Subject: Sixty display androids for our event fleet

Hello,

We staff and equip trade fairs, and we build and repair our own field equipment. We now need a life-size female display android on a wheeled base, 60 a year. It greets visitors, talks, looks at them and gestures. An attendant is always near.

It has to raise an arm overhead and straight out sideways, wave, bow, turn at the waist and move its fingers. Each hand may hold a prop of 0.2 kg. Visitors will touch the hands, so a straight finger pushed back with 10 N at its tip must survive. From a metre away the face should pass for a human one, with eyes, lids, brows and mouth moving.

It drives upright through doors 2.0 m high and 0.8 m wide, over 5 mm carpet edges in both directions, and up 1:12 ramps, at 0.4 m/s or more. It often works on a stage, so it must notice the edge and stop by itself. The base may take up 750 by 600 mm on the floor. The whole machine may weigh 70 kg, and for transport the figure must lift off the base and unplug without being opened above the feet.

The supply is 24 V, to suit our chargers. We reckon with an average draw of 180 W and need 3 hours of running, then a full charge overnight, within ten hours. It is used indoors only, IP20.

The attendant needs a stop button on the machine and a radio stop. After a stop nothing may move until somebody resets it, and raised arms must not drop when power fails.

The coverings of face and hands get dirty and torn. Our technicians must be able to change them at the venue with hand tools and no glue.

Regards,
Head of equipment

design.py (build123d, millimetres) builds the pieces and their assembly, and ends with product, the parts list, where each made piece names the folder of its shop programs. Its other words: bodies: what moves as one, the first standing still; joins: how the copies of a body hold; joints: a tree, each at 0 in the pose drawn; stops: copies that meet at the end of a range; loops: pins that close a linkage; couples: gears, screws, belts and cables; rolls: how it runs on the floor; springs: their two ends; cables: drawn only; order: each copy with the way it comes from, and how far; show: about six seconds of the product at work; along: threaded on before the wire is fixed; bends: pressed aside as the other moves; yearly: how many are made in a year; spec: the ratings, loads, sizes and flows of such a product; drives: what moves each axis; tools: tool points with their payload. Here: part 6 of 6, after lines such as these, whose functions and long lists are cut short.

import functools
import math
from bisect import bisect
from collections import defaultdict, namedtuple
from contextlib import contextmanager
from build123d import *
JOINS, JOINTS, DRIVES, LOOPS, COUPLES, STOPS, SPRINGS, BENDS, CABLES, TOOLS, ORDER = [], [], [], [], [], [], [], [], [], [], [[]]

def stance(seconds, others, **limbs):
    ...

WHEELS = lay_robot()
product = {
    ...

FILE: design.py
    # Rails. 24 V: battery, 40 A, to the power board. Through F3 (3 A) and the power switch it feeds the computer (1 A), the radio stop and the stop chain.
    # The charging socket (4 A) comes in through F4 (5 A).
    # Stop chain: the stop button's first contact and the radio stop feed relay K1 and, through K1, the contactor's coil; the button's second contact opens that coil's return.
    # K1 holds itself. After a stop or switching on it pulls in only when the computer enables it, the contactor's mirror contact shows it open, and the reset button is pressed.
    # The control lead carries that enable, and tells the computer the state of chain and coil.
    # 24 V behind the contactor: F1 (20 A) to the wheel driver, which feeds each hub motor, its encoder and its power-off brake by one cable through the axle;
    # F2 (20 A) to the 12 V converter.
    # 12 V: converter, 30 A, through the power coupling and up the left leg (2 x 4 mm2) to the hub board; the controller limits the sum of all currents to that.
    # Each of its nine BRANCHES has a fuse over its stall current, a Micro-Fit plug (10.5 A) and four cores: 12 V and ground in 0.75 mm2 FEP wire, and the RS-485 pair.
    # An arm has three: swing; lift and twist; and elbow, roll and the forearm's servo board. The head's runs through turn and jaw to its servo board. Bend and turn have one each.
    # The leads of 3.5 (0.5 mm2) lie behind 7 A, and end in a four-way Pico-Lock 2.0 plug (5.5 A); each servo board has 4 A at that inlet.
    # Those of 2.5 (0.2 mm2) have fuses of their own: the neck's two actuators 2 A, and each wrist 1.5 A on its servo board. The lamp has 0.5 A.
    # Each of these servos holds its own driver and encoder, and hangs on one RS-485 bus, which comes from the computer through the signal coupling and up the right leg.
    # A 30 A changeover relay on the hub board joins the branches to the 12 V or, when that fails, through a 4 A fuse to 1.2 ohm, and never to both.
    # The arms' motors then brake: with its payload an arm sinks at under its working 60 degrees a second.
    # 6 V: each servo board makes its own from 12 V, 5 A: five finger servos in each forearm (2 A), eight micro servos in the head (4 A).
    # 5 V: the computer's USB, 3 A, to lidar, the camera with its microphone, the amplifier of the two loudspeakers, and the second RS-485 bus of eight sonars and eight drop sensors.
    # These stop the wheels ahead and astern.
    "cables": CABLES,
    "order": ORDER[0],
    "show": [
        stance(1.6, {"roll": 300}, head=(2, 2, 0), left=(20, 25, 10, 90, 30, 26), right=(20, 25, 10, 90, 30, 26)),
        stance(2.2, {"roll": 300, "waist turn": 15, "eye pan": 15}, head=(0, 5, 25), left=(0, 80, -30, 15, -20, 26), right=(150, 20, 0, 25, -60, 26)),
        stance(0.9, {"roll": 300, "waist turn": -10, "eye pan": -15}, head=(2, 1, -20), left=(0, 80, -30, 15, -20, 26), right=(150, 30, 30, 55, -60, 35)),
        stance(1.8, {"roll": 300, "waist bend": 12, "left lid": 25, "right lid": 25}, head=(6, 3, 0), left=(25, 25, 30, 60, 0, 26), right=(45, 30, 30, 60, 0, 26)),
        stance(1.6, {"roll": 0}),
    ],
    "spec": {"grams": 56000, "volts": 24, "watts": 180, "ip": 20, "run_hours": 3},
}
